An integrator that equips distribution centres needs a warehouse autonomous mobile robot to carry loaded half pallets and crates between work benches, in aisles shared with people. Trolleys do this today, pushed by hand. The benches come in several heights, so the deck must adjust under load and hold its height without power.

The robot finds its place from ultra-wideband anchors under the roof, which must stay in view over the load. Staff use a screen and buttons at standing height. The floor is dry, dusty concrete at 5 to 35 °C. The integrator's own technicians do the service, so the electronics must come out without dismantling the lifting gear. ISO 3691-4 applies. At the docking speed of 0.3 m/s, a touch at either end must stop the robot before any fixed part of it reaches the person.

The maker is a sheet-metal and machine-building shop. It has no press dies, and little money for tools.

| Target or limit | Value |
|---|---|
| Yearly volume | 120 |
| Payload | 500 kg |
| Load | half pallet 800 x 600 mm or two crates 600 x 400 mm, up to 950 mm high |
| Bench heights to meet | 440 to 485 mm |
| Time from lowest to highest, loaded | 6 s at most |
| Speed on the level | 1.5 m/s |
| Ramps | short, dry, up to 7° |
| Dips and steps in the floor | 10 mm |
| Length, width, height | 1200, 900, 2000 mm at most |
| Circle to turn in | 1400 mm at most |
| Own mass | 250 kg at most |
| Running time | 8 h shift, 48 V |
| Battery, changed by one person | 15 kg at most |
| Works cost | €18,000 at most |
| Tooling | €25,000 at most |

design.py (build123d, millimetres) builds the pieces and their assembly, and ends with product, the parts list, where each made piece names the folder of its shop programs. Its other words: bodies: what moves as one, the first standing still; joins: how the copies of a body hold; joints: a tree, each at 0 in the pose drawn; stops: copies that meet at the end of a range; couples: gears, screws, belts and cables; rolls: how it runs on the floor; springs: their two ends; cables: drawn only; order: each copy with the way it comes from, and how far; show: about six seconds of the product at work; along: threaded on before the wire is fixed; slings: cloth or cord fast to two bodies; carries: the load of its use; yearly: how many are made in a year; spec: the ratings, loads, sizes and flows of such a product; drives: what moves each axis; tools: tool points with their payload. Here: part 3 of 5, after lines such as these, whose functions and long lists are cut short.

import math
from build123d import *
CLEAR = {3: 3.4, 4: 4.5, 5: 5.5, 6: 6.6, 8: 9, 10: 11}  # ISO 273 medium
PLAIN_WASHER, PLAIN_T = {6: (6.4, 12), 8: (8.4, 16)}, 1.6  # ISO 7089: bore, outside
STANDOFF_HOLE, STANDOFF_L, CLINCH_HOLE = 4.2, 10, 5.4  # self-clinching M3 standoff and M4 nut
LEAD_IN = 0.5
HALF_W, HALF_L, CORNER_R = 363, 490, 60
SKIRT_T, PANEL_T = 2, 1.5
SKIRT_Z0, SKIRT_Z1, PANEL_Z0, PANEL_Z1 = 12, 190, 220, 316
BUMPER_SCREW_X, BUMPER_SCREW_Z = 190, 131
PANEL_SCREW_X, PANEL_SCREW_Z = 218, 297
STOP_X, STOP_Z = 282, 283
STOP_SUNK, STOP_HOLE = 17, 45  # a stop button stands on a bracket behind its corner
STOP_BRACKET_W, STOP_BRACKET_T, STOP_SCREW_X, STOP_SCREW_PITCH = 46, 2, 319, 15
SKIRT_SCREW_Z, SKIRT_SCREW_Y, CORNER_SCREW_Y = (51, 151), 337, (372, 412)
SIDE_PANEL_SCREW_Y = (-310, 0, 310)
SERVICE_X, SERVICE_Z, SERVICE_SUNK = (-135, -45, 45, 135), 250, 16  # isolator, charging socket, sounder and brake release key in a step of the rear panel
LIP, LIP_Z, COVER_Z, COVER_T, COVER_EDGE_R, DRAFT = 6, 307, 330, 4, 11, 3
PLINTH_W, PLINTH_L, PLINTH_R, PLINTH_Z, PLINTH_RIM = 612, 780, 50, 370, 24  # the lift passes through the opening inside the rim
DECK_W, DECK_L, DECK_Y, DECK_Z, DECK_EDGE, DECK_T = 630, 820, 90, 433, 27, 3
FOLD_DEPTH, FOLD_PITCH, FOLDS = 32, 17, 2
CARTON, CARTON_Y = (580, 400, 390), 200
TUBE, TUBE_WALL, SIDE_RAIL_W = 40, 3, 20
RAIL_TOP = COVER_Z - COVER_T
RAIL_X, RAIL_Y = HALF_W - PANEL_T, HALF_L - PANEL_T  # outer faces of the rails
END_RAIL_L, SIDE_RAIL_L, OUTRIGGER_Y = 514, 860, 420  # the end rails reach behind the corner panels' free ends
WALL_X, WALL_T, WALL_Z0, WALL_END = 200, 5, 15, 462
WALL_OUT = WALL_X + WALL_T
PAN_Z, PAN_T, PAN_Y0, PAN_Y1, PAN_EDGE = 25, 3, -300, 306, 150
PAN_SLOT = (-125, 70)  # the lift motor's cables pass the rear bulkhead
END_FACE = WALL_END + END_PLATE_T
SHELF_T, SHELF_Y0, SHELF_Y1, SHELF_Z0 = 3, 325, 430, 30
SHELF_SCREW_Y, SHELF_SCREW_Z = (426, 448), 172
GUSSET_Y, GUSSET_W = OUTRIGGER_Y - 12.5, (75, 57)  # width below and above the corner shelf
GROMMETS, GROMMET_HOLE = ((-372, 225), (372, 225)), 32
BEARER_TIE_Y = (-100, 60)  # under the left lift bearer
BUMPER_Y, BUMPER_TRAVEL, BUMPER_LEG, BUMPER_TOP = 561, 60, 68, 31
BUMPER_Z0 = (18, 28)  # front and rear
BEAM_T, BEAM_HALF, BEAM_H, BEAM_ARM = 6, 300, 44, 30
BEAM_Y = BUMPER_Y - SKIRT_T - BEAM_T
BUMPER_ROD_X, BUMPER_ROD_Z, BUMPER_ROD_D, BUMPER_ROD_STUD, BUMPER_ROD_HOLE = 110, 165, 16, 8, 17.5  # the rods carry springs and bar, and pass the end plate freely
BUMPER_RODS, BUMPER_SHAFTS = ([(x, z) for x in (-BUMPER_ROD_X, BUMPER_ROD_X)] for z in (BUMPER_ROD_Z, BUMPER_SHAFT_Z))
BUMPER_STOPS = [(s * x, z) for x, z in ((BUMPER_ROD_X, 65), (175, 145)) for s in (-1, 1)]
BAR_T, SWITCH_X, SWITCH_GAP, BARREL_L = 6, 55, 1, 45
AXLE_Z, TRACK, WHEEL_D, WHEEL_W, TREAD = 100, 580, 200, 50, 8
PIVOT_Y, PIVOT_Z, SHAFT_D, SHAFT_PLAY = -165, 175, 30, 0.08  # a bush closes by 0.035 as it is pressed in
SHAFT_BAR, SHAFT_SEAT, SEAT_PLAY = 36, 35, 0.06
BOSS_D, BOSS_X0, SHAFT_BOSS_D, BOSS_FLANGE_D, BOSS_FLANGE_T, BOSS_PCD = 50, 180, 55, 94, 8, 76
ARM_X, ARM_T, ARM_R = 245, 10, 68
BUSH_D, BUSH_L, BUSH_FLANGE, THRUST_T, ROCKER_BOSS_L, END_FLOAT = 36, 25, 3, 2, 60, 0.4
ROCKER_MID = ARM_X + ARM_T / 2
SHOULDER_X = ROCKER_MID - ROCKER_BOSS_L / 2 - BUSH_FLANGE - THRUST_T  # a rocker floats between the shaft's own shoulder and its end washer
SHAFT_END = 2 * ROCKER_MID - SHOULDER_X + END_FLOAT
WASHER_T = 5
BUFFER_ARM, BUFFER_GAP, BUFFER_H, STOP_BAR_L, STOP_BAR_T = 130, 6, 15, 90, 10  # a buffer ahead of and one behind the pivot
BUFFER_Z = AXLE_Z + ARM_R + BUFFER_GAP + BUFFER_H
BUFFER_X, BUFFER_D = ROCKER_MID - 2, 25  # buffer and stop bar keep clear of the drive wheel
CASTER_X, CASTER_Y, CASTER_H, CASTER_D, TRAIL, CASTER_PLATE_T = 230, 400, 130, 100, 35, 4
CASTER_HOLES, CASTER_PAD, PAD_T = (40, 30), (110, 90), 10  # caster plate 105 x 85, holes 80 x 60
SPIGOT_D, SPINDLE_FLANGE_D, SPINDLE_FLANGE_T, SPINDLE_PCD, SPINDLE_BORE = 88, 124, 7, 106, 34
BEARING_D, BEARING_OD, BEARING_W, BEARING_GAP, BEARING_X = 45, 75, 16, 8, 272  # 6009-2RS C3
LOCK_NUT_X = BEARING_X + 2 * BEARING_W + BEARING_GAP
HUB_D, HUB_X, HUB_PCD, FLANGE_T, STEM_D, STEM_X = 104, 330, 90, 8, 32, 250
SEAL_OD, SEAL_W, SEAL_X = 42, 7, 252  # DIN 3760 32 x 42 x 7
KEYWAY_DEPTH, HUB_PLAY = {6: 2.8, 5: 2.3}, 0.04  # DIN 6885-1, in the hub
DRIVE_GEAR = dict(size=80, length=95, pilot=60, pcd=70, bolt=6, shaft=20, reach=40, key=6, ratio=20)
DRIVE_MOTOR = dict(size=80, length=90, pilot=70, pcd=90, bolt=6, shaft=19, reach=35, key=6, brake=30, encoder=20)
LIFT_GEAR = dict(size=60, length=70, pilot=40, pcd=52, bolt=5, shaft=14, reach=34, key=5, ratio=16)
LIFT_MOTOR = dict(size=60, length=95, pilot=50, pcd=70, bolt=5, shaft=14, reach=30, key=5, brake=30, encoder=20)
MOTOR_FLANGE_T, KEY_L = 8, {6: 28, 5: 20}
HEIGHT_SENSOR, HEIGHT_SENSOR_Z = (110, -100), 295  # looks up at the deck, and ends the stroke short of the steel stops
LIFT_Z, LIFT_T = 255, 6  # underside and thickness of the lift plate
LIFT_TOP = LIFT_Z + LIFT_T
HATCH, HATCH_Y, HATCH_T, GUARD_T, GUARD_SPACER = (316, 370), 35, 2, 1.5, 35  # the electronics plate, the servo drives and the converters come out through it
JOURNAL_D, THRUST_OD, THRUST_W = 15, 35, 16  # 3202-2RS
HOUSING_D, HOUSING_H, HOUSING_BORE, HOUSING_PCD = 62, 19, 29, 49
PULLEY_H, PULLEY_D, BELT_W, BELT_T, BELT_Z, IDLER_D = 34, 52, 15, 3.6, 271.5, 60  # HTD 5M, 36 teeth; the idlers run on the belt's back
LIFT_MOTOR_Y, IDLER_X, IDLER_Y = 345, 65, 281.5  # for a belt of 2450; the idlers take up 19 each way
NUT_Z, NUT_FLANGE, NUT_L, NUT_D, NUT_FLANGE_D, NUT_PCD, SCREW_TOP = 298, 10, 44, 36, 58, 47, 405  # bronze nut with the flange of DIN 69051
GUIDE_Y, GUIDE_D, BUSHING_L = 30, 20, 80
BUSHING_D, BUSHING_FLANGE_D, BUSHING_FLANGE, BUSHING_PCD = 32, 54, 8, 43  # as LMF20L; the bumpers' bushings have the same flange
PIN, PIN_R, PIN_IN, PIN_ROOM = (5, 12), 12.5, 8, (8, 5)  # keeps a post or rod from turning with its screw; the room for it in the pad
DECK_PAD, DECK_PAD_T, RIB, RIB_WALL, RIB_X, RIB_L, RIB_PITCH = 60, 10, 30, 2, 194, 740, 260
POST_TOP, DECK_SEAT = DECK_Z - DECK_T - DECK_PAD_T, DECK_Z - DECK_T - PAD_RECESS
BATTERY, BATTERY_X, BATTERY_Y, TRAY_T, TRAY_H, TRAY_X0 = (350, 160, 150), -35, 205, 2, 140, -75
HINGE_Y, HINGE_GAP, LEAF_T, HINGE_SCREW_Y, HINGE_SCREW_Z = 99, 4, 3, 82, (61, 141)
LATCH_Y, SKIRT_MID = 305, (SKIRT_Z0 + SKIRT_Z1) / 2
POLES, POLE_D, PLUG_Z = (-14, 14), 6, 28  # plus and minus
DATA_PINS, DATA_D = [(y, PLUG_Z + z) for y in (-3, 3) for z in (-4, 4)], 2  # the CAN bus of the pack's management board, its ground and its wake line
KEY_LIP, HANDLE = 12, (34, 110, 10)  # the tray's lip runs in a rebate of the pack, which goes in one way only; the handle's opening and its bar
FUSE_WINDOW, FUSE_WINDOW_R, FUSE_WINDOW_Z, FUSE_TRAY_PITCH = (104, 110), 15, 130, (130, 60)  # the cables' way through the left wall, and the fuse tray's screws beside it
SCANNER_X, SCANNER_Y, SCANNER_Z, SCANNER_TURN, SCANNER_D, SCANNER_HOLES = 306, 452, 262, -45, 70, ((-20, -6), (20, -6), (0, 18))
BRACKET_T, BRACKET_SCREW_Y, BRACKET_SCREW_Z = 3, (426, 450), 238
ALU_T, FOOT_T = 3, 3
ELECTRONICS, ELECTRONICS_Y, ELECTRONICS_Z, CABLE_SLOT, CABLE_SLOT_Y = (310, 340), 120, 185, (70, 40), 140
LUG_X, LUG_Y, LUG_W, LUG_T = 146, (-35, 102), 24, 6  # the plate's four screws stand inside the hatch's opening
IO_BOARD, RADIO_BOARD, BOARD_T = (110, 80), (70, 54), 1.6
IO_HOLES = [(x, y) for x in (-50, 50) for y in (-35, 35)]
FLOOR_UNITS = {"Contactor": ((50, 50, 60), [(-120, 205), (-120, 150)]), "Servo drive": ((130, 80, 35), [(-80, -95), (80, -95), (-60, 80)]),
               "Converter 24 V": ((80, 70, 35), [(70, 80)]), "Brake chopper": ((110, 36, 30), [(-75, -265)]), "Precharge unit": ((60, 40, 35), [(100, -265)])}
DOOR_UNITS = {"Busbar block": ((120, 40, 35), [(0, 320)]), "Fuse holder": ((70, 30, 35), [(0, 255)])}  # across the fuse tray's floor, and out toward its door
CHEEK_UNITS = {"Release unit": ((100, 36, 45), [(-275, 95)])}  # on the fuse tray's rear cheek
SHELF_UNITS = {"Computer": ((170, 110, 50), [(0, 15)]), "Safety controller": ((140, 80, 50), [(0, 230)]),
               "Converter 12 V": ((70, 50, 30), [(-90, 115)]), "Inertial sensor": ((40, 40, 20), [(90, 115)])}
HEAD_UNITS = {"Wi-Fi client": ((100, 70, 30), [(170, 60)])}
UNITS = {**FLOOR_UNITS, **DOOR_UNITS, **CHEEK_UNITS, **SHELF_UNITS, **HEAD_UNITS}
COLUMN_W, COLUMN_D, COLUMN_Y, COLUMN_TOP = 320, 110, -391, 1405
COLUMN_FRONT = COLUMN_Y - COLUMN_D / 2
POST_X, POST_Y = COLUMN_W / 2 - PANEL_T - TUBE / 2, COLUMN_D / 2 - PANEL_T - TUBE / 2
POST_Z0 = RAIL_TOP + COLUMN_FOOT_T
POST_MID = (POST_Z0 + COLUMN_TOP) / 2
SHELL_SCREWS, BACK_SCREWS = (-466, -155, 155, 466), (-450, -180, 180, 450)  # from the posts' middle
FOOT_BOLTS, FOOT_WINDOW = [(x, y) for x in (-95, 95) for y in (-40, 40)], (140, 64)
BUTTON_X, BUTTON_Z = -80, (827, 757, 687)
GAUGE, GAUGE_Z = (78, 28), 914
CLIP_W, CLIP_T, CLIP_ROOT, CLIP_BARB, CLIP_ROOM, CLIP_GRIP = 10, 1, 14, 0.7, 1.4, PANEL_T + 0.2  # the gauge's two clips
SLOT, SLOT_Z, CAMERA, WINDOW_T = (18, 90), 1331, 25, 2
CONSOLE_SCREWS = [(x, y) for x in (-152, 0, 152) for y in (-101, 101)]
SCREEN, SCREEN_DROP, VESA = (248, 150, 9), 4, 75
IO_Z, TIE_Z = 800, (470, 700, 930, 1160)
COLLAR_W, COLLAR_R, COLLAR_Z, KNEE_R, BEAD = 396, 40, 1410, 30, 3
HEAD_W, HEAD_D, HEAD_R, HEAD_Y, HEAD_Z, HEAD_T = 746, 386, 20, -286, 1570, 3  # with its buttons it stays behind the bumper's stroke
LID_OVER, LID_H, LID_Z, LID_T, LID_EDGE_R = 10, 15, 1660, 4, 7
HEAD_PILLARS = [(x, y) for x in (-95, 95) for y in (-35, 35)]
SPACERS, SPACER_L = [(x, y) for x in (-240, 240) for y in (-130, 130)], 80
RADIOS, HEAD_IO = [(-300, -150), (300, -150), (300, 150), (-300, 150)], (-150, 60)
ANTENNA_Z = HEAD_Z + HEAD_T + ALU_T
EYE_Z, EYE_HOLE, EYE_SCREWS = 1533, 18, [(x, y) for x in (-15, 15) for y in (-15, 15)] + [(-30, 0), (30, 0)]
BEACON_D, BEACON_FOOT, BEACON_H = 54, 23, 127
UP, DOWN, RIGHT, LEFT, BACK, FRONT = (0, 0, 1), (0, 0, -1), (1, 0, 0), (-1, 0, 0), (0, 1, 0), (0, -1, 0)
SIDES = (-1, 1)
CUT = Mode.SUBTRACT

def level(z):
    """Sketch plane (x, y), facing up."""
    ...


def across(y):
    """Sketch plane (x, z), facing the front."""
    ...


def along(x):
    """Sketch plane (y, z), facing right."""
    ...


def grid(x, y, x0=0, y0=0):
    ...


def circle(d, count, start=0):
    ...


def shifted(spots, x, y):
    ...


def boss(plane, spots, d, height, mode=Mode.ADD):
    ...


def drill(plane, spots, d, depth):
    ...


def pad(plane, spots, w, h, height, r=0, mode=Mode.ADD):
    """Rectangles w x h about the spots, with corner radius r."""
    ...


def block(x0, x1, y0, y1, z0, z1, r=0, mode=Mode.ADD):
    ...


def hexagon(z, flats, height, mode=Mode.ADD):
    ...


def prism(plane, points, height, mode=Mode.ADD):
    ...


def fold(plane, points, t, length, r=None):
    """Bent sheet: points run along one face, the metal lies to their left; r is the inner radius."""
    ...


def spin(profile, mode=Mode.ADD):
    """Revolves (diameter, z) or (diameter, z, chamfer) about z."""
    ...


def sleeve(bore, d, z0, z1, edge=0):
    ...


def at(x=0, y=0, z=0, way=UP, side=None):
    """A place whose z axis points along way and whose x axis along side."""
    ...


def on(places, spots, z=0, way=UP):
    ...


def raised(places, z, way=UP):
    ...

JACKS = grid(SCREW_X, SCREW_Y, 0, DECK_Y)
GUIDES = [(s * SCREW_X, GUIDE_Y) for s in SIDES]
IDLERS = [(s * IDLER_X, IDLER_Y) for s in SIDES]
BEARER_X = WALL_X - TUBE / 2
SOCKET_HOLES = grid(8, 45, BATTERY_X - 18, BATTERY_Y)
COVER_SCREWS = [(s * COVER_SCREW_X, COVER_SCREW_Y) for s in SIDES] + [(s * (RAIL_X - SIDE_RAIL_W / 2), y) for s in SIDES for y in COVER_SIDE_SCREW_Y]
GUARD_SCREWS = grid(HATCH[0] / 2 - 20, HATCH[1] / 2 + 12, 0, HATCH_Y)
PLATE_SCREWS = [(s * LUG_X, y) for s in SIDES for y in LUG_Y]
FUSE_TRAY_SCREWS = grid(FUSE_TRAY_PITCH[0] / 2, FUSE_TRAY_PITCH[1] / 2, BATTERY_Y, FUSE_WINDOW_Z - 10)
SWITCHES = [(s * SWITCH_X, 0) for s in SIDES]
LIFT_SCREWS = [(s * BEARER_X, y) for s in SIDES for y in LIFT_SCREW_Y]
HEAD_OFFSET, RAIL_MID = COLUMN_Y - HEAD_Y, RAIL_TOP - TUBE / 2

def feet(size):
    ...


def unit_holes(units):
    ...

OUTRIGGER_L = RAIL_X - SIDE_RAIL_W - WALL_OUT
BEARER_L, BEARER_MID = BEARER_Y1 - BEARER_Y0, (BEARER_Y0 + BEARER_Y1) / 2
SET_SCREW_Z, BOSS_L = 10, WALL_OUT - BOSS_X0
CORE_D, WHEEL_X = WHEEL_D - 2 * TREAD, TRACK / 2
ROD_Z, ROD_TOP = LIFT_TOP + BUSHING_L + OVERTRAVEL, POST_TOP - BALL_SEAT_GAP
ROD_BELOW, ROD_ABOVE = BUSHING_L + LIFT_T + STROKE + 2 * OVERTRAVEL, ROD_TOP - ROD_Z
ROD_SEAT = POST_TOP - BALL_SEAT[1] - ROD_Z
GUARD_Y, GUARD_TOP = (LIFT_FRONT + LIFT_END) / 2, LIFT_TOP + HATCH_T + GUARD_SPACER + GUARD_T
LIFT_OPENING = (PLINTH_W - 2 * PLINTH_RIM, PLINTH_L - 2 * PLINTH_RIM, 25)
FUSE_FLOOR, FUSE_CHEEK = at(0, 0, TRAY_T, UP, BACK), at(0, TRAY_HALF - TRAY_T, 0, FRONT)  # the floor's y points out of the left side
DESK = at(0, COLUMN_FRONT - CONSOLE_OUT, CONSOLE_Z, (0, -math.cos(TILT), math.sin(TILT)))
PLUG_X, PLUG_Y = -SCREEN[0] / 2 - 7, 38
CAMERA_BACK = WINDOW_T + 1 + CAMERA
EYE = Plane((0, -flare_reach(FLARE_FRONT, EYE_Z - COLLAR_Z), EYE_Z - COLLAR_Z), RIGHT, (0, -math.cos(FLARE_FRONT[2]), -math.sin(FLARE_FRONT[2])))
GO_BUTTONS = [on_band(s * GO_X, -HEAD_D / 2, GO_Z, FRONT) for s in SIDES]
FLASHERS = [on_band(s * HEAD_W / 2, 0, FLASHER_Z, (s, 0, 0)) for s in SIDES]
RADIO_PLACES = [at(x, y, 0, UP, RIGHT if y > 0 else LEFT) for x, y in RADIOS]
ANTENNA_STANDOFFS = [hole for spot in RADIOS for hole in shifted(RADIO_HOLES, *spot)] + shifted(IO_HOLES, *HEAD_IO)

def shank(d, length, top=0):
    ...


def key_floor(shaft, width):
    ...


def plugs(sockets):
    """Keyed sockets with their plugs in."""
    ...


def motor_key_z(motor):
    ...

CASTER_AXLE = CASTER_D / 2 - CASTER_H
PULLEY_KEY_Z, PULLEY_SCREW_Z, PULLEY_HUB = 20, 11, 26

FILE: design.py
def make_lead_nut():
    with BuildPart() as nut:
        spin([(20.1, 0), (NUT_FLANGE_D, 0), (NUT_FLANGE_D, NUT_FLANGE), (NUT_D - 0.04, NUT_FLANGE), (NUT_D - 0.04, NUT_L, 1), (20.1, NUT_L)])
        drill(level(NUT_FLANGE), circle(NUT_PCD, 4, 45) + circle(NUT_PCD, 2), CLEAR[6], NUT_FLANGE)
        pad(level(0), [(0, s * 27) for s in SIDES], NUT_FLANGE_D, 10, NUT_FLANGE, mode=CUT)  # flats, 44 across
    return nut.part


def make_pulley(bore, z0, set_screw=False):
    low, high = BELT_Z - LIFT_Z - 1, BELT_Z - LIFT_Z + BELT_W + 1
    with BuildPart() as pulley:
        spin([(bore, z0, LEAD_IN), (21, z0), (21, 5), (PULLEY_HUB, 7.5), (PULLEY_HUB, low - 1.5), (62, low - 1.5), (62, low), (PULLEY_D, low), (PULLEY_D, high), (62, high), (62, PULLEY_H), (bore, PULLEY_H, LEAD_IN)])
        block(0, bore / 2 + KEYWAY_DEPTH[5], -2.5, 2.5, z0, PULLEY_H, mode=CUT)
        if set_screw:
            drill(across(0), [(0, PULLEY_SCREW_Z)], 4, PULLEY_HUB / 2)
    return pulley.part


def make_idler_stud():
    """z = 0 is the top of the lift plate."""
    low = BELT_Z - LIFT_TOP - 1.2
    with BuildPart() as stud:
        spin([*shank(10, LIFT_T + 14), (12, 0), (12, low + BELT_W + 2.4), (20, low + BELT_W + 2.4), (20, low + BELT_W + 6), (0, low + BELT_W + 6)])
        hexagon(0, 19, low)
    return stud.part


def belt_loop(offset):
    """The belt's toothed face, or with offset its back: round the pulleys anticlockwise and round the idlers clockwise."""
    pulley, idler = PULLEY_D / 2 + offset, offset - BELT_T - IDLER_D / 2
    wheels = [(JACKS[0], pulley), (JACKS[2], pulley), (JACKS[3], pulley), (IDLERS[1], idler), ((0, LIFT_MOTOR_Y), pulley), (IDLERS[0], idler), (JACKS[1], pulley)]
    runs = []
    for (a, ra), (b, rb) in zip(wheels, wheels[1:] + wheels[:1]):
        span = Vector(*b) - Vector(*a)
        out = span.normalized().rotate(Axis.Z, -math.degrees(math.acos((ra - rb) / span.length)))
        runs.append((Vector(*a) + out * ra, Vector(*b) + out * rb))
    edges = []
    for (start, end), (onward, _) in zip(runs, runs[1:] + runs[:1]):
        edges += [Edge.make_line(start, end), Edge.make_tangent_arc(end, (end - start).normalized(), onward)]
    return Wire(edges)


def make_belt():
    with BuildPart() as belt:
        extrude(Face(belt_loop(BELT_T), [belt_loop(0)]), amount=BELT_W, dir=UP)
    return belt.part


def make_linear_bushing():
    with BuildPart() as bushing:
        spin([(GUIDE_D + 0.02, 0), (BUSHING_FLANGE_D, 0), (BUSHING_FLANGE_D, BUSHING_FLANGE), (BUSHING_D, BUSHING_FLANGE), (BUSHING_D, BUSHING_L, 1), (GUIDE_D + 0.02, BUSHING_L, LEAD_IN)])
        drill(level(BUSHING_FLANGE), circle(BUSHING_PCD, 4, 45), CLEAR[5], BUSHING_FLANGE)
    return bushing.part


def make_bellows():
    """z = 0 lies on the plinth; its upper cuff lies under the deck."""
    height, cloth, cuff = DECK_Z - DECK_T - PLINTH_Z, 4, 1
    rows = [(cuff + k * FOLD_PITCH / 2, FOLD_DEPTH * (k % 2 == 0)) for k in range(2 * FOLDS + 1)]
    rows = [(0, FOLD_DEPTH), *rows, (height, FOLD_DEPTH)]
    with BuildPart() as bellows:
        pad(level(height - cuff), [(0, 0)], DECK_W - 40, DECK_L - 44, cuff, 35)
        for inside, mode in ((0, Mode.ADD), (cloth, CUT)):
            for z, inset in rows:
                with BuildSketch(level(z)):
                    RectangleRounded(DECK_W - 2 * (inset + inside), DECK_L - 2 * (inset + inside), 20 - inside)
            loft(ruled=True, mode=mode)
        pad(level(0), [(0, 0)], PLINTH_W - 22, PLINTH_L - 22, cuff, 25)
        pad(level(0), [(0, 0)], DECK_W - 2 * (FOLD_DEPTH + cloth), LIFT_OPENING[1], cuff, LIFT_OPENING[2], CUT)
    return bellows.part


# ======== Battery, hinge and latch
def make_battery():
    """Its plug faces -x, its handle the door."""
    (length, width, height), (reach, grip, bar) = BATTERY, HANDLE
    with BuildPart() as battery:
        pad(along(0), [(0, height / 2)], width, height, length, 6)
        pad(along(0), [(0, PLUG_Z)], 44, 20, -12, 4)
        boss(along(-12), [(y, PLUG_Z) for y in POLES], POLE_D, 11, CUT)
        boss(along(-12), DATA_PINS, DATA_D, 11, CUT)
        block(0, length, width / 2 - KEY_LIP - 1, width / 2, TRAY_H - 2 * TRAY_T - 3, height, mode=CUT)
        pad(level(height / 2 - 8), [(length, 0)], 2 * (reach + bar), grip + 2 * bar, 16, 12)
        pad(level(height / 2 - 8), [(length + reach / 2, 0)], reach, grip, 16, 4, CUT)
    return battery.part


SOCKETS = {"Battery socket": {"plus": ((-25, -20, 50), UP, 12), "minus": ((-25, 20, 50), UP, 12), "data": ((-25, 0, 50), UP, 8), "gauge": ((-10, 0, 50), UP, 8)}}


def make_battery_socket():
    with BuildPart() as socket:
        block(-36, 0, -55, 55, 0, 6, 3)
        block(-36, 0, -32, 32, 0, 50)
        pad(along(0), [(0, PLUG_Z)], 44.2, 20.2, -13, 4.1, CUT)
        drill(along(0), [(y, PLUG_Z) for y in POLES], POLE_D, 30)
        drill(along(0), DATA_PINS, DATA_D, 30)
        drill(level(6), shifted(SOCKET_HOLES, -BATTERY_X, -BATTERY_Y), CLEAR[5], 6)
        plugs(SOCKETS["Battery socket"])
    return socket.part


def make_socket_contact(d):
    with BuildPart() as pin:
        spin([(0, -30), (d, -30), (d, -2, d / 5), (0, -2)])
    return pin.part


def hinge_leaf(side, spans):
    block(-SKIRT_T - LEAF_T, -SKIRT_T, side * HINGE_GAP, side * 25, -60, 60)
    for z0, z1 in spans:
        block(-SKIRT_T - LEAF_T, -SKIRT_T, 0, side * HINGE_GAP, z0, z1)
        sleeve(0, 7, z0, z1)


def make_fixed_leaf():
    with BuildPart() as leaf:
        hinge_leaf(-1, [(-60, -30), (30, 60)])
        sleeve(0, 3.5, -30, 30)
        drill(along(-SKIRT_T), [(HINGE_SCREW_Y - HINGE_Y, z - SKIRT_MID) for z in HINGE_SCREW_Z], CLEAR[5], LEAF_T)
    return leaf.part


def make_door_leaf():
    with BuildPart() as leaf:
        hinge_leaf(1, [(-29.8, 29.8)])
        drill(level(30), [(0, 0)], 3.6, 60)
    return leaf.part


def make_latch_housing():
    with BuildPart() as housing:
        spin([(10.1, 3), (19, 3), (19, -SKIRT_T), (25, -SKIRT_T), (25, -5), (19, -5), (19, -14), (10.1, -14)])
        prism(level(-14), [(1.5, -1.5), (1.5, 7.6), (-1.5, 7.6), (-5.4, 5.4), (-7.6, 1.5), (-7.6, -1.5)], 3, CUT)  # quarter-turn stop
    return housing.part


def make_latch_cam():
    """Shut, its tongue points to -x."""
    behind = -SKIRT_T - SHELF_T
    with BuildPart() as cam:
        sleeve(0, 10, -14.1, 3)
        fold(across(7), [(8, -14.1), (-16, -14.1), (-16, behind), (-35, behind)], 2.5, 14, 0.5)
        block(-7.5, 0, -1.5, 1.5, -14.1, -11.2)
        block(-0.75, 0.75, -5, 5, 1, 3, mode=CUT)
    return cam.part


# ======== Controls, lamps and sensors
def row(names, x, y, z, step, way, d=10):
    """Sockets side by side on a face: along x, or along y on a face that looks sideways."""
    return {name: ((x + k * step * (not way[0]), y + k * step * bool(way[0]), z), way, d) for k, name in enumerate(names.split())}


SOCKETS |= {
    "Fuse holder": row("in out", -20, 0, 35, 40, UP, 12),
    "Contactor": {"in": ((-10, -15, 60), UP, 12), "out": ((-10, 15, 60), UP, 12), "coil": ((15, -10, 60), UP, 8), "tap": ((15, 10, 60), UP, 8)},
    "Busbar block": row("plus minus feed charge", -45, -10, 35, 20, UP, 12) | row("left chopper lift right 12V 24V", -50, 10, 35, 20, UP, 12),
    "Precharge unit": row("in out coil", -20, 0, 35, 20, UP, 8), "Brake chopper": row("supply", 0, 0, 30, 0, UP, 12),
    "Release unit": row("left left_in key control right_in right", -40, 0, 45, 15, UP, 8),
    "Servo drive": row("power brake encoder", -30, -25, 35, 30, UP, 12) | row("supply can_in can_out sto", -45, 25, 35, 30, UP, 12),
    "Converter 24 V": row("in out", -15, 25, 35, 30, UP),
    "Converter 12 V": row("in", -15, 25, 15, 0, BACK) | row("out", 15, 25, 15, 0, BACK),
    "Computer": row("screen camera wifi", -30, -55, 25, 30, FRONT, 12) | row("power can safety imu", -25, 55, 25, 20, BACK, 12) | row("bms", -60, -55, 25, 0, FRONT, 8),
    "Safety controller": row("height computer bus precharge", 50, -40, 25, -35, FRONT) | row("bumper_4 sounder sto_lift power scanner_rear bumper_3 stop_rear", 60, 40, 15, -20, BACK)
    | row("release pilot", 30, 40, 40, -60, BACK) | row("coil_1 coil_2", -70, -30, 40, 15, LEFT) | row("scanner_front bumper_1", -70, -30, 15, 15, LEFT)
    | row("speed_left sto_left", -70, 15, 25, 15, LEFT) | row("stop_front bumper_2", 70, -30, 25, 15, RIGHT) | row("speed_right sto_right", 70, 15, 25, 15, RIGHT),
    "Inertial sensor": row("data", 0, 20, 10, 0, BACK, 8),
    "Wi-Fi client": row("computer", -20, -35, 15, 0, FRONT, 12),
    "Laser scanner": row("data", -10, 35, -22, 0, BACK, 12),
    **dict.fromkeys(("Bumper switch", "Height sensor"), row("lead", 0, 0, -BARREL_L, 0, DOWN, 8)),
    "Isolator": row("in out", -14, -10, -35, 28, DOWN, 12) | {"feed": ((0, 12, -35), DOWN, 12)},
    "Battery gauge": row("lead bms", 0, 0, -22, 20, DOWN, 8), "Charging socket": row("lead", -5, 0, -32, 0, DOWN, 9) | row("pilot", 5, 0, -32, 0, DOWN, 6),
    "Depth camera": row("data", 0, 0, -45, 0, DOWN, 10),
    "Floor sensor": row("data", 0, 0, -HEAD_T - 14, 0, DOWN, 8),
    "Screen plug": row("data", PLUG_X, PLUG_Y, -2, 0, DOWN, 8),
    "Stop button": row("lead", 0, -5, -32, 0, DOWN, 8),
    "device": row("lead", 0, 0, -32, 0, DOWN, 10),
}

def make_unit(name):
    """A boxed unit on its two feet."""
    size = UNITS[name][0]
    with BuildPart() as unit:
        pad(level(0), [(0, 0)], size[0], size[1], size[2], 3)
        pad(level(0), [(0, 0)], size[0] + 24, min(size[1], 30), FOOT_T, 3)
        drill(level(FOOT_T), feet(size), CLEAR[4], FOOT_T)
        if name == "Computer":
            pad(level(size[2]), [(x, 0) for x in range(-72, 73, 12)], 7, size[1], -8, mode=CUT)  # cooling fins
        if name == "Busbar block":
            pad(across(size[1] / 2), [(x, size[2] - 12) for x in range(-45, 46, 15)], 5, 19, -4)  # blade fuses, toward the door
        if name == "Release unit":
            pad(along(-size[0] / 2), [(0, size[2] / 2 + 4)], size[1] - 8, size[2] - 16, -2, 2)  # its battery's lid, toward the door
        plugs(SOCKETS[name])
    return unit.part


def make_device(head, kind="device"):
    """A 22 mm button or lamp with the given head; z = 0 is the panel's face."""
    with BuildPart() as device:
        spin([(0, -32), (20, -32), (20, -14), (22, -14), (22, 0), *head])
        plugs(SOCKETS[kind])
    return device.part


BUTTON = [(29, 0), (29, 6), (26, 10), (18, 12), (0, 12)]
MUSHROOM = [(29, 0), (29, 8), (20, 8), (20, 15), (42, 15), (42, 21), (37, 25), (33, 26), (33, 25), (29, 25), (29, 27), (14, 28), (0, 28)]
FLAT_MUSHROOM = [(29, 0), (29, 5), (20, 5), (20, 8), (42, 8), (42, 12), (37, 14), (33, 15), (33, 14), (29, 14), (29, 15), (14, 16), (0, 16)]
FLASHER = [(32, 0), (32, 8), (29, 13), (22, 17), (0, 18)]
SOUNDER = [(29, 0), (29, 8, 1), (14, 8), (14, 5), (0, 5)]
INLET = [(30, 0), (30, 6, 1), (19, 6), (19, -8), (0, -8)]
KEY_SWITCH = [(29, 0), (29, 6), (22, 8), (22, 14, 1), (0, 14)]


def make_blanking_plug():
    with BuildPart() as plug:
        spin([(0, -10), (22, -10), (22, 0), (26, 0), (26, 2, 1), (0, 2)])
    return plug.part


def make_isolator():
    with BuildPart() as switch:
        pad(level(-PANEL_T), [(0, 0)], 44, 40, PANEL_T - 35, 5)
        sleeve(0, 22, -PANEL_T, 7)
        pad(level(7), [(0, 0)], 6, 19, 14, 2)
        plugs(SOCKETS["Isolator"])
    return switch.part


def make_barrel():
    """An M12 sensor; z = 0 is its face."""
    with BuildPart() as sensor:
        sleeve(0, 12, -BARREL_L, 0, LEAD_IN)
        plugs(SOCKETS["Bumper switch"])
    return sensor.part


def make_laser_scanner():
    """It hangs from its base at z = 0, with its window in the slot and its beam 198 above the floor."""
    with BuildPart() as scanner:
        pad(level(0), [(0, SCANNER_D / 4)], 50, SCANNER_D / 2, PANEL_Z0 - SCANNER_Z, 4)
        spin([(0, 0), (SCANNER_D, 0), (SCANNER_D, PANEL_Z0 - SCANNER_Z), (SCANNER_D - 4, SKIRT_Z1 + 3 - SCANNER_Z, 1), (0, SKIRT_Z1 + 3 - SCANNER_Z)])
        drill(level(0), SCANNER_HOLES, 5, 10)
        plugs(SOCKETS["Laser scanner"])
    return scanner.part


def make_battery_gauge():
    half = GAUGE[0] / 2 - 3.2
    clip = [(-CLIP_T, CLIP_GRIP), (CLIP_BARB, CLIP_GRIP), (0, 8), (0, CLIP_ROOT), (-CLIP_T, CLIP_ROOT)]
    with BuildPart() as gauge:
        pad(level(0), [(0, 0)], *GAUGE, 2, 1.5)
        pad(level(0), [(0, 0)], 2 * half, GAUGE[1] - 5.4, -22)
        pad(level(0), [(s * half, 0) for s in SIDES], 2 * (CLIP_T + CLIP_ROOM), CLIP_W + 2, -CLIP_ROOT, mode=CUT)
        for s in SIDES:  # sprung clips, rooted at the back, with the barb on the free end behind the coated sheet
            prism(across(CLIP_W / 2), [(s * (half + x), -z) for x, z in clip], CLIP_W)
        plugs(SOCKETS["Battery gauge"])
    return gauge.part


GLASS = (SCREEN[0] - 30, SCREEN[1] - 8, 1)


def make_touchscreen():
    with BuildPart() as screen:
        pad(level(0), [(0, 0)], *SCREEN, 8)
        pad(level(SCREEN[2]), [(0, 0)], GLASS[0] + 2.4, GLASS[1] + 2.4, -GLASS[2], 3.2, CUT)
        drill(level(6), grid(VESA / 2, VESA / 2), 4, 6)  # VESA 75
    return screen.part


def make_screen_glass():
    with BuildPart() as glass:
        pad(level(SCREEN[2]), [(0, 0)], *GLASS[:2], -GLASS[2], 2)
    return glass.part


def make_screen_plug():
    with BuildPart() as plug:
        block(-SCREEN[0] / 2 - 13, -SCREEN[0] / 2, PLUG_Y - 30, PLUG_Y + 30, SKIRT_T + 0.5, SKIRT_T + 7, 2)
        pad(level(-2), [(PLUG_X, PLUG_Y)], 9, 20, 5, 2)
        plugs(SOCKETS["Screen plug"])
    return plug.part


def make_depth_camera():
    """Upright, looking toward -y."""
    with BuildPart() as camera:
        with BuildSketch(across(CAMERA / 2)):
            SlotOverall(90, CAMERA, rotation=90)
        extrude(amount=CAMERA)
        drill(across(-CAMERA / 2), [(0, z) for z in (-30, -10, 15, 32)], 9, 1)  # lenses
        drill(across(CAMERA / 2 - 6), [(0, s * 22.5) for s in SIDES], 3, 6)
        plugs(SOCKETS["Depth camera"])
    return camera.part


def make_floor_sensor():
    """z = 0 is the flare's outer face."""
    with BuildPart() as sensor:
        pad(level(-HEAD_T), [(0, 0)], 70, 40, -14, 4)
        sleeve(0, EYE_HOLE - 0.6, -HEAD_T, 1)
        drill(level(-HEAD_T), EYE_SCREWS, 3, 8)
        plugs(SOCKETS["Floor sensor"])
    return sensor.part


def make_beacon_lens():
    with BuildPart() as lens:
        spin([(BEACON_D - 6, BEACON_FOOT), (BEACON_D - 1, BEACON_FOOT), (BEACON_D - 1, BEACON_H - 28), (BEACON_D - 14, BEACON_H, 3), (0, BEACON_H), (0, BEACON_H - 3),
              (BEACON_D - 19, BEACON_H - 3), (BEACON_D - 6, BEACON_H - 29)])
    return lens.part


BEACON_BASE = [(BEACON_D, 0), (BEACON_D, BEACON_FOOT), (20, BEACON_FOOT), (20, 80), (0, 80)]  # with its LED post


def make_carton():
    with BuildPart() as carton:
        pad(level(0), [(0, 0)], *CARTON, 5)
        pad(level(4), [(0, 0)], CARTON[0] - 8, CARTON[1] - 8, CARTON[2] - 8, mode=CUT)
        pad(level(CARTON[2]), [(0, 0)], CARTON[0] - 8, 2, -4, mode=CUT)  # between the flaps
    return carton.part


# ======== Where every copy stands: left before right, front before rear
HOME = [at()]
ENDS = [at(0, 0, 0, UP, FRONT), at(0, 0, 0, UP, BACK)]  # x points out of the front, and of the rear
FLANKS = [at(0, 0, 0, UP, LEFT), at()]  # x points out of the left side, and of the right
AXLES = [at(0, 0, AXLE_Z, way, FRONT) for way in (LEFT, RIGHT)]  # z points outward along the axle
PIVOTS = [at(0, PIVOT_Y, PIVOT_Z, way, FRONT) for way in (LEFT, RIGHT)]
CASTERS = [at(x, y, CASTER_H) for y in (-CASTER_Y, CASTER_Y) for x in (-CASTER_X, CASTER_X)]
DRIVE_GEARS, LIFT_GEARS = raised(AXLES, ARM_X), [at(0, LIFT_MOTOR_Y, LIFT_Z, UP, LEFT)]
DRIVE_MOTORS, LIFT_MOTORS = raised(DRIVE_GEARS, -DRIVE_GEAR["length"]), raised(LIFT_GEARS, -LIFT_GEAR["length"])
JACK_AT, GUIDE_AT = on(HOME, JACKS, LIFT_Z), on(HOME, GUIDES, LIFT_TOP)
SCANNER_SEATS = [turn * at(-SCANNER_X, -SCANNER_Y, SCANNER_Z) for turn in FLANKS[::-1]]
SCANNERS = [seat * Rot(0, 0, SCANNER_TURN) for seat in SCANNER_SEATS]
COLUMN, HEAD = [at(0, COLUMN_Y)], [at(0, HEAD_Y)]
DOORS = [at(), at(0, 0, 2 * SKIRT_MID, DOWN, LEFT)]  # the battery's at the right, and the same turned over for the fuses at the left
LATCHES = [door * at(HALF_W, LATCH_Y, SKIRT_MID, RIGHT, FRONT) for door in DOORS]
HINGES = on(DOORS, [(HALF_W, HINGE_Y)], SKIRT_MID)
FUSE_BAY, FUSE_BAY_CHEEK = ([at(0, BATTERY_Y, PAN_Z) * face] for face in (FUSE_FLOOR, FUSE_CHEEK))
SERVICE = [at(x, HALF_L - SERVICE_SUNK, SERVICE_Z, BACK) for x in SERVICE_X]
STOPS = [turn * at(STOP_X, STOP_SUNK - HALF_L, STOP_Z, FRONT) for turn in FLANKS[::-1]]
BLANKS = [at(-STOP_X, -HALF_L, STOP_Z, FRONT), at(STOP_X, HALF_L, STOP_Z, BACK)]
BUTTONS = [at(BUTTON_X, COLUMN_FRONT, z, FRONT) for z in BUTTON_Z]
BAND = at(0, HEAD_Y, HEAD_Z)
FLOOR_EYE = [at(0, COLUMN_Y, COLLAR_Z) * EYE.location]
COLUMN_IO = [at(0, COLUMN_Y + COLUMN_D / 2, IO_Z, FRONT)]  # on the outer face of the column's back
ANTENNA_UNDER = [at(0, HEAD_Y, ANTENNA_Z - ALU_T)]
IO_AT = raised(COLUMN_IO + on(ANTENNA_UNDER, [HEAD_IO]), STANDOFF_L)
RADIO_AT = raised([ANTENNA_UNDER[0] * place for place in RADIO_PLACES], STANDOFF_L)
BARS = [end * at(WALL_END, 0, BUMPER_ROD_Z, RIGHT) for end in ENDS]
CAMERA_AT = at(0, COLUMN_FRONT + PANEL_T, SLOT_Z)


def out_of(frames, x, spots, way=RIGHT):
    """Places on the face at x of each frame, at the spots (y, z)."""
    return [frame * at(x, y, z, way) for frame in frames for y, z in spots]


def keyed(places, shaft, width, z):
    return [place * at(key_floor(shaft, width), 0, z) for place in places]


AT = {
    # frame
    "Closed side wall": [at(-WALL_OUT)], "Side wall": [at(WALL_X)],
    "Floor pan": [at(0, 0, PAN_Z)],
    "End plate": [turn * at(0, -WALL_END) for turn in FLANKS[::-1]],
    "End rail": [end * at(RAIL_Y - TUBE / 2, 0, RAIL_MID, FRONT) for end in ENDS],
    "Side rail": [flank * at(RAIL_X - SIDE_RAIL_W / 2, 0, RAIL_MID, FRONT) for flank in FLANKS],
    "Outrigger": [at(sx * (WALL_OUT + OUTRIGGER_L / 2), sy * OUTRIGGER_Y, RAIL_MID, (sx, 0, 0), (0, sy, 0)) for sx in SIDES for sy in SIDES],
    "Lift bearer": [at(s * BEARER_X, BEARER_MID, LIFT_Z - TUBE / 2, BACK, LEFT) for s in SIDES],
    "Column seat": raised(COLUMN, RAIL_TOP),
    "Caster pad": CASTERS,
    "Gusset": [flank * at(WALL_OUT, s * GUSSET_Y, CASTER_H + PAD_T) for flank, s in zip(FLANKS, SIDES)],
    "Stop bar": [flank * at(BUFFER_X, s * (PIVOT_Y + end * BUFFER_ARM), BUFFER_Z) for flank, s in zip(FLANKS, SIDES) for end in SIDES],
    "Plate lug": [flank * at(LUG_X, s * y, ELECTRONICS_Z - ALU_T) for flank, s in zip(FLANKS, SIDES) for y in LUG_Y],
    "Corner shelf": FLANKS,
    "Mirrored shelf": FLANKS,
    "Shelf screw": out_of(FLANKS, WALL_X, [(s * y, SHELF_SCREW_Z) for s in SIDES for y in SHELF_SCREW_Y], LEFT),
    "Shaft boss": raised(PIVOTS, BOSS_X0), "Boss screw": on(PIVOTS, circle(BOSS_PCD, 4, 45), WALL_X, DOWN),
    "Grommet": [at(s * WALL_X, y, z, (s, 0, 0)) for s in SIDES for y, z in GROMMETS],
    # rockers and drives
    "Cross shaft": PIVOTS[1:],
    "Set screw": [place * at(SHAFT_SEAT / 2 + 10, 0, BOSS_X0 + SET_SCREW_Z, RIGHT) for place in PIVOTS],
    "Thrust washer": [place * at(z=z) for place in PIVOTS for z in (SHOULDER_X, ROCKER_MID + ROCKER_BOSS_L / 2 + BUSH_FLANGE)],
    "End washer": raised(PIVOTS, SHAFT_END),
    "Shaft screw": raised(PIVOTS, SHAFT_END + WASHER_T),
    "Buffer": [at(x, y, BUFFER_Z, DOWN) for x, y in grid(BUFFER_X, BUFFER_ARM, 0, PIVOT_Y)],
    "Rocker arm": [at(x, 0, AXLE_Z, RIGHT) for x in (-ARM_X - ARM_T, ARM_X)],
    "Rocker boss": raised(PIVOTS, ROCKER_MID),
    "Bush": [place * at(0, 0, ROCKER_MID + s * ROCKER_BOSS_L / 2, (0, 0, s)) for place in PIVOTS for s in SIDES],
    "Spindle": DRIVE_GEARS,
    "Spindle screw": on(DRIVE_GEARS, circle(SPINDLE_PCD, 6), ARM_T + SPINDLE_FLANGE_T),
    "Lip seal": raised(AXLES, SEAL_X),
    "Drive gearbox": DRIVE_GEARS, "Drive gear output": DRIVE_GEARS, "Drive gear input": DRIVE_GEARS,
    "Drive key": keyed(DRIVE_GEARS, DRIVE_GEAR["shaft"], 6, DRIVE_GEAR["reach"] - 4 - KEY_L[6] / 2),
    "Motor key": keyed(DRIVE_MOTORS, DRIVE_MOTOR["shaft"], 6, motor_key_z(DRIVE_MOTOR)),
    "Gearbox screw": on(DRIVE_GEARS, circle(DRIVE_GEAR["pcd"], 4, 45), ARM_T + SPINDLE_FLANGE_T),
    "O-ring": raised(DRIVE_MOTORS, 0.575),
    "Drive motor": DRIVE_MOTORS, "Drive rotor": DRIVE_MOTORS, "Drive brake": DRIVE_MOTORS, "Drive encoder": DRIVE_MOTORS,
    "Motor screw": on(DRIVE_MOTORS, circle(DRIVE_MOTOR["pcd"], 4, 45), -MOTOR_FLANGE_T, DOWN),
    "Wheel bearing inner": [place * at(z=z) for place in AXLES for z in (BEARING_X, LOCK_NUT_X - BEARING_W)],
    "Wheel bearing outer": [place * at(z=z) for place in AXLES for z in (BEARING_X, LOCK_NUT_X - BEARING_W)],
    "Bearing spacer": raised(AXLES, BEARING_X + BEARING_W),
    "Spindle nut": raised(AXLES, LOCK_NUT_X),
    "Wheel core": raised(AXLES, WHEEL_X), "Tread": raised(AXLES, WHEEL_X),
    "Drive flange": raised(AXLES, HUB_X), "Hub cap": raised(AXLES, HUB_X + FLANGE_T - LEAD_IN),
    "Hub screw": on(AXLES, circle(HUB_PCD, 6), HUB_X + FLANGE_T),
    "Caster plate": CASTERS, "Caster fork": CASTERS,
    "Caster wheel": [place * at(0, TRAIL, CASTER_AXLE, RIGHT) for place in CASTERS],
    "Caster screw": on(CASTERS, grid(*CASTER_HOLES), -CASTER_PLATE_T, DOWN),
    # lift
    "Lift plate": raised(HOME, LIFT_Z),
    "Lift plate washer": on(HOME, LIFT_SCREWS, LIFT_TOP), "Lift plate screw": on(HOME, LIFT_SCREWS, LIFT_TOP + PLAIN_T),
    "Hatch": raised(HOME, LIFT_TOP), "Guard spacer": on(HOME, GUARD_SCREWS, LIFT_TOP + HATCH_T),
    "Belt guard": [at(0, GUARD_Y, GUARD_TOP)], "Guard screw": on(HOME, GUARD_SCREWS, GUARD_TOP),
    "Screw housing": JACK_AT, "Lead screw": JACK_AT, "Screw pulley": JACK_AT,
    "Housing screw": on(JACK_AT, circle(HOUSING_PCD, 4, 45), LIFT_T),
    "Screw bearing inner": raised(JACK_AT, -THRUST_W), "Screw bearing outer": raised(JACK_AT, -THRUST_W),
    "Screw lock nut": raised(JACK_AT, -THRUST_W, DOWN),
    "Pulley key": keyed(JACK_AT, JOURNAL_D, 5, PULLEY_KEY_Z) + keyed(LIFT_GEARS, LIFT_GEAR["shaft"], 5, PULLEY_KEY_Z),
    "Lead nut": on(HOME, JACKS, NUT_Z),
    "Nut post": on(HOME, JACKS, NUT_Z + NUT_FLANGE),
    "Nut screw": on(on(HOME, JACKS), circle(NUT_PCD, 4, 45), NUT_Z, DOWN),
    "Lift gearbox": LIFT_GEARS, "Lift gear output": LIFT_GEARS, "Lift gear input": LIFT_GEARS, "Motor pulley": LIFT_GEARS,
    "Pulley screw": [LIFT_GEARS[0] * at(0, PULLEY_HUB / 2, PULLEY_SCREW_Z, BACK)],
    "Lift gearbox screw": on(LIFT_GEARS, circle(LIFT_GEAR["pcd"], 4, 45), LIFT_T),
    "Lift motor": LIFT_MOTORS, "Lift rotor": LIFT_MOTORS, "Lift brake": LIFT_MOTORS, "Lift encoder": LIFT_MOTORS,
    "Lift motor key": keyed(LIFT_MOTORS, LIFT_MOTOR["shaft"], 5, motor_key_z(LIFT_MOTOR)),
    "Lift motor screw": on(LIFT_MOTORS, circle(LIFT_MOTOR["pcd"], 4, 45), -MOTOR_FLANGE_T, DOWN),
    "Idler stud": on(HOME, IDLERS, LIFT_TOP), "Idler roller": on(HOME, IDLERS, BELT_Z - 1), "Idler nut": on(HOME, IDLERS, LIFT_Z, DOWN),
    "Belt": raised(HOME, BELT_Z),
    "Linear bushing": GUIDE_AT,
    "Bushing screw": on(GUIDE_AT, circle(BUSHING_PCD, 4, 45), BUSHING_FLANGE),
    "Guide rod": on(HOME, GUIDES, ROD_Z), "Ball seat": on(HOME, GUIDES, ROD_Z + ROD_SEAT),
    "Stop pin": on(HOME, shifted(JACKS, PIN_R, 0), POST_TOP - PIN_IN) + on(HOME, shifted(GUIDES, PIN_R, 0), ROD_TOP - PIN_IN),
    "Stop washer": on(HOME, GUIDES, ROD_Z - ROD_BELOW, DOWN),
    "Stop washer screw": on(HOME, GUIDES, ROD_Z - ROD_BELOW - WASHER_T, DOWN),
    "Height sensor": [at(*HEIGHT_SENSOR, HEIGHT_SENSOR_Z)],
    "Deck": [at(0, DECK_Y, DECK_Z)], "Load stop": [at(0, DECK_Y - DECK_L / 2, DECK_Z)],
    "Deck pad": on(HOME, JACKS + GUIDES, DECK_Z - DECK_T),
    "Deck washer": on(HOME, JACKS + GUIDES, DECK_SEAT), "Deck screw": on(HOME, JACKS, DECK_SEAT + PLAIN_T), "Guide screw": on(HOME, GUIDES, DECK_SEAT + PLAIN_T),
    "Long rib": [at(s * RIB_X, DECK_Y, DECK_Z - DECK_T - RIB / 2, BACK) for s in SIDES],
    "Cross rib": [at(0, DECK_Y + k * RIB_PITCH, DECK_Z - DECK_T - RIB / 2, RIGHT) for k in (-1, 0, 1)],
    "Bellows": [at(0, DECK_Y, PLINTH_Z)],
    "Carton": [at(0, CARTON_Y, DECK_Z)],
    # battery and electrics
    "Battery tray": [at(0, BATTERY_Y, PAN_Z)],
    "Battery": [at(BATTERY_X, BATTERY_Y, PAN_Z + TRAY_T)], "Battery socket": [at(BATTERY_X, BATTERY_Y, PAN_Z + TRAY_T)],
    "Socket screw": on(HOME, SOCKET_HOLES, PAN_Z + TRAY_T + 6),
    **{name: on(HOME, spots, PAN_Z) for name, (_, spots) in FLOOR_UNITS.items()},
    **{name: on(HOME, spots, ELECTRONICS_Z) for name, (_, spots) in SHELF_UNITS.items()},
    **{name: on(HEAD, spots, ANTENNA_Z) for name, (_, spots) in HEAD_UNITS.items()},
    "Fuse tray": [at(0, BATTERY_Y, PAN_Z)], "Fuse tray screw": out_of(HOME, -WALL_OUT - TRAY_T, FUSE_TRAY_SCREWS, LEFT),
    **{name: on(FUSE_BAY, spots) for name, (_, spots) in DOOR_UNITS.items()}, **{name: on(FUSE_BAY_CHEEK, spots) for name, (_, spots) in CHEEK_UNITS.items()},
    "Window trim": [at(-WALL_X, BATTERY_Y, FUSE_WINDOW_Z, LEFT)],
    "Floor unit screw": on(HOME, unit_holes(FLOOR_UNITS), PAN_Z + FOOT_T),
    "Door unit screw": on(FUSE_BAY, unit_holes(DOOR_UNITS), FOOT_T) + on(FUSE_BAY_CHEEK, unit_holes(CHEEK_UNITS), FOOT_T),
    "Unit screw": on(HOME, unit_holes(SHELF_UNITS), ELECTRONICS_Z + FOOT_T) + on(HEAD, unit_holes(HEAD_UNITS), ANTENNA_Z + FOOT_T),
    "Clinch nut": on(HOME, unit_holes(SHELF_UNITS), ELECTRONICS_Z - ALU_T, DOWN) + on(ANTENNA_UNDER, unit_holes(HEAD_UNITS), 0, DOWN),
    "Plate screw": on(HOME, PLATE_SCREWS, ELECTRONICS_Z),
    "Electronics plate": raised(HOME, ELECTRONICS_Z), "Edge trim": [at(0, CABLE_SLOT_Y, ELECTRONICS_Z), at(PAN_SLOT[0], PAN_Y1, PAN_SLOT[1], BACK)],
    "Laser scanner": SCANNERS, "Scanner bracket": SCANNER_SEATS,
    "Scanner screw": on(SCANNERS, SCANNER_HOLES, BRACKET_T),
    "Bracket screw": out_of(FLANKS, WALL_X, [(y, BRACKET_SCREW_Z) for y in BRACKET_SCREW_Y], LEFT),
    # bumpers
    "Slide bush": out_of(ENDS, END_FACE, BUMPER_SHAFTS), "Slide bush screw": on(out_of(ENDS, END_FACE, BUMPER_SHAFTS), circle(BUSHING_PCD, 4, 45), BUSHING_FLANGE),
    "Bumper shaft": out_of(ENDS, BEAM_Y, BUMPER_SHAFTS), "Beam screw": out_of(ENDS, BEAM_Y + BEAM_T, BUMPER_SHAFTS),
    "Bumper stop": out_of(ENDS, END_FACE, BUMPER_STOPS), "Bumper rod": out_of(ENDS, WALL_END, BUMPER_RODS),
    "Bumper spring": out_of(ENDS, END_FACE, BUMPER_RODS), "Rod screw": out_of(ENDS, BEAM_Y + BEAM_T, BUMPER_RODS), "Bumper beam": out_of(ENDS, BEAM_Y, [(0, 0)]),
    "Bumper bar": BARS, "Bumper switch": on(BARS, SWITCHES, -SWITCH_GAP),
    "Switch nut": on(BARS, SWITCHES, -BAR_T, DOWN) + [at(*HEIGHT_SENSOR, LIFT_TOP + HATCH_T), at(*HEIGHT_SENSOR, LIFT_TOP, DOWN)],
    "Bumper": [ENDS[0] * at(BUMPER_Y)], "Rear bumper": [ENDS[1] * at(BUMPER_Y)],
    "Bumper screw": out_of(ENDS, BUMPER_Y, [(s * BUMPER_SCREW_X, BUMPER_SCREW_Z) for s in SIDES]),
    **{name: [at(sx * HALF_W, sy * BUMPER_Y, (z0 + SKIRT_Z1) / 2, (0, 0, sx * sy), (sx, 0, 0)) for sx in SIDES] for name, sy, z0 in zip(("Corner skirt", "Rear corner skirt"), SIDES, BUMPER_Z0)},
    # skirts and covers
    "Skirt end": [at(sx * (HALF_W - SKIRT_T / 2), 0, 0, UP, (sy, 0, 0)) for sx in SIDES for sy in SIDES],
    "Short skirt": on(DOORS, [(HALF_W, 0)]), "Battery door": on(DOORS, [(HALF_W, 0)]),
    "Corner skirt screw": out_of(FLANKS, HALF_W, [(s * y, z) for s in SIDES for y in CORNER_SCREW_Y for z in SKIRT_SCREW_Z]),
    "Side skirt screw": out_of(DOORS, HALF_W, [(-SKIRT_SCREW_Y, z) for z in SKIRT_SCREW_Z]),
    "Socket contact": [at(BATTERY_X, BATTERY_Y + y, PAN_Z + TRAY_T + PLUG_Z, RIGHT) for y in POLES],
    "Data contact": [at(BATTERY_X, BATTERY_Y + y, PAN_Z + TRAY_T + z, RIGHT) for y, z in DATA_PINS],
    "Hinge screw": out_of(DOORS, HALF_W, [(HINGE_SCREW_Y, z) for z in HINGE_SCREW_Z]),
    "Fixed leaf": HINGES, "Door leaf": HINGES,
    "Latch housing": LATCHES, "Latch cam": LATCHES, "Latch nut": LATCHES,
    "Front panel": [ENDS[0] * at(HALF_L)], "Rear panel": [ENDS[1] * at(HALF_L)],
    "End panel screw": out_of(ENDS, HALF_L, [(s * PANEL_SCREW_X, PANEL_SCREW_Z) for s in SIDES]),
    "Side panel": [flank * at(HALF_W) for flank in FLANKS],
    "Scanner corner": [flank * at(HALF_W, HALF_L) for flank in FLANKS],
    "Stop corner": [flank * at(-HALF_W, HALF_L) for flank in FLANKS],
    "Panel screw": out_of(FLANKS, HALF_W, [(y, PANEL_SCREW_Z) for y in (*SIDE_PANEL_SCREW_Y, *(s * y for s in SIDES for y in CORNER_SCREW_Y))]),
    "Stop button": STOPS, "Blanking plug": BLANKS, "Isolator": SERVICE[:1], "Charging socket": SERVICE[1:2], "Sounder": SERVICE[2:3], "Release key": SERVICE[3:],
    "Stop bracket": on(FLANKS[::-1], [(STOP_X, STOP_SUNK - HALF_L)], STOP_Z),
    "Stop screw": out_of(ENDS, OUTRIGGER_Y + TUBE / 2 + STOP_BRACKET_T, [(STOP_SCREW_X, RAIL_MID + s * STOP_SCREW_PITCH / 2) for s in SIDES]),
    "Panel nut": raised(STOPS, -STOP_BRACKET_T, DOWN) + raised(BLANKS + SERVICE[1:], -PANEL_T, DOWN) + SERVICE[:1],
    "Top cover": raised(HOME, LIP_Z), "Cover filler": raised(HOME, LIP_Z),
    "Cover screw": on(HOME, COVER_SCREWS, COVER_Z),
    # column
    "Column foot": raised(COLUMN, RAIL_TOP),
    "Foot screw": on(COLUMN, FOOT_BOLTS, POST_Z0),
    "Column post": [at(s * POST_X, COLUMN_Y + POST_Y, POST_MID, (0, 0, s), (s, 0, 0)) for s in SIDES],
    "Cable tie": [at(s * (POST_X - TUBE / 2), COLUMN_Y + POST_Y, z, (-s, 0, 0)) for s in SIDES for z in TIE_Z]
    + [at(-BEARER_X, y, LIFT_Z - TUBE, DOWN) for y in BEARER_TIE_Y],
    "Collar plate": raised(COLUMN, COLUMN_TOP),
    "Column shell": [at(0, COLUMN_FRONT)],
    "Shell screw": [at(s * COLUMN_W / 2, COLUMN_Y + POST_Y, POST_MID + z, (s, 0, 0)) for s in SIDES for z in SHELL_SCREWS],
    "Column back": [at(0, COLUMN_Y + COLUMN_D / 2 - PANEL_T)],
    "Back screw": [at(s * POST_X, COLUMN_Y + COLUMN_D / 2, POST_MID + z, BACK) for s in SIDES for z in BACK_SCREWS],

    "Console": [DESK], "Screen panel": [DESK], "Screen plug": [DESK],
    "Console screw": on([DESK], CONSOLE_SCREWS, SKIRT_T),
    "Touchscreen": on([DESK], [(0, -SCREEN_DROP)], SKIRT_T), "Screen glass": on([DESK], [(0, -SCREEN_DROP)], SKIRT_T),
    "Screen screw": on([DESK], grid(VESA / 2, VESA / 2, 0, -SCREEN_DROP), 0, DOWN),
    "Yellow button": BUTTONS[:1], "Blue button": BUTTONS[1:2], "Red button": BUTTONS[2:],
    "Button nut": raised(BUTTONS, -PANEL_T, DOWN),
    "Battery gauge": [at(BUTTON_X, COLUMN_FRONT, GAUGE_Z, FRONT)],
    "Camera bracket": [CAMERA_AT], "Camera window": [CAMERA_AT * at(way=BACK)],
    "Depth camera": [CAMERA_AT * at(0, CAMERA_BACK - CAMERA / 2)],
    "Camera screw": [CAMERA_AT * at(0, CAMERA_BACK + PANEL_T, s * 22.5, BACK) for s in SIDES],
    "IO board": IO_AT, "Radio board": RADIO_AT,
    "Standoff": on(COLUMN_IO, IO_HOLES) + on(ANTENNA_UNDER, ANTENNA_STANDOFFS),
    "Board screw": on(COLUMN_IO, IO_HOLES, STANDOFF_L + BOARD_T) + on(ANTENNA_UNDER, ANTENNA_STANDOFFS, STANDOFF_L + BOARD_T),
    # head
    "Flare": raised(COLUMN, COLLAR_Z), "Head pillar": on(COLUMN, HEAD_PILLARS, COLLAR_Z),
    "Pillar foot screw": on(COLUMN, HEAD_PILLARS, COLUMN_TOP, DOWN), "Pillar top screw": on(COLUMN, HEAD_PILLARS, ANTENNA_Z),
    "Floor sensor": FLOOR_EYE, "Sensor screw": on(FLOOR_EYE, EYE_SCREWS),
    "Head band": [BAND], "Antenna plate": raised(HEAD, ANTENNA_Z),
    "Green button": [BAND * place for place in GO_BUTTONS], "Flasher": [BAND * place for place in FLASHERS],
    "Head nut": raised([BAND * place for place in GO_BUTTONS + FLASHERS], -HEAD_T, DOWN) + raised(HEAD, LID_Z - LID_T, DOWN),
    "Lid spacer": on(HEAD, SPACERS, ANTENNA_Z), "Spacer screw": on(HEAD, SPACERS, HEAD_Z, DOWN),
    "Head lid": raised(HEAD, LID_Z - LID_H), "Lid screw": on(HEAD, SPACERS, LID_Z),
    "Beacon": raised(HEAD, LID_Z), "Beacon lens": raised(HEAD, LID_Z),
}

# Tube walls and sheet are too thin to tap, and take rivet nuts: size, screws, the thickness that these clamp, and the copies that share the nuts
SHELVES = ["Mirrored shelf-2", "Corner shelf-1", "Mirrored shelf-1", "Corner shelf-2"]
WALLS, SIDE_RAILS, POSTS = ["Closed side wall-1", "Side wall-1"], ["Side rail-1", "Side rail-2"], ["Column post-1", "Column post-2"]
STOP_OUTRIGGERS = ["Outrigger-3", "Outrigger-2"]
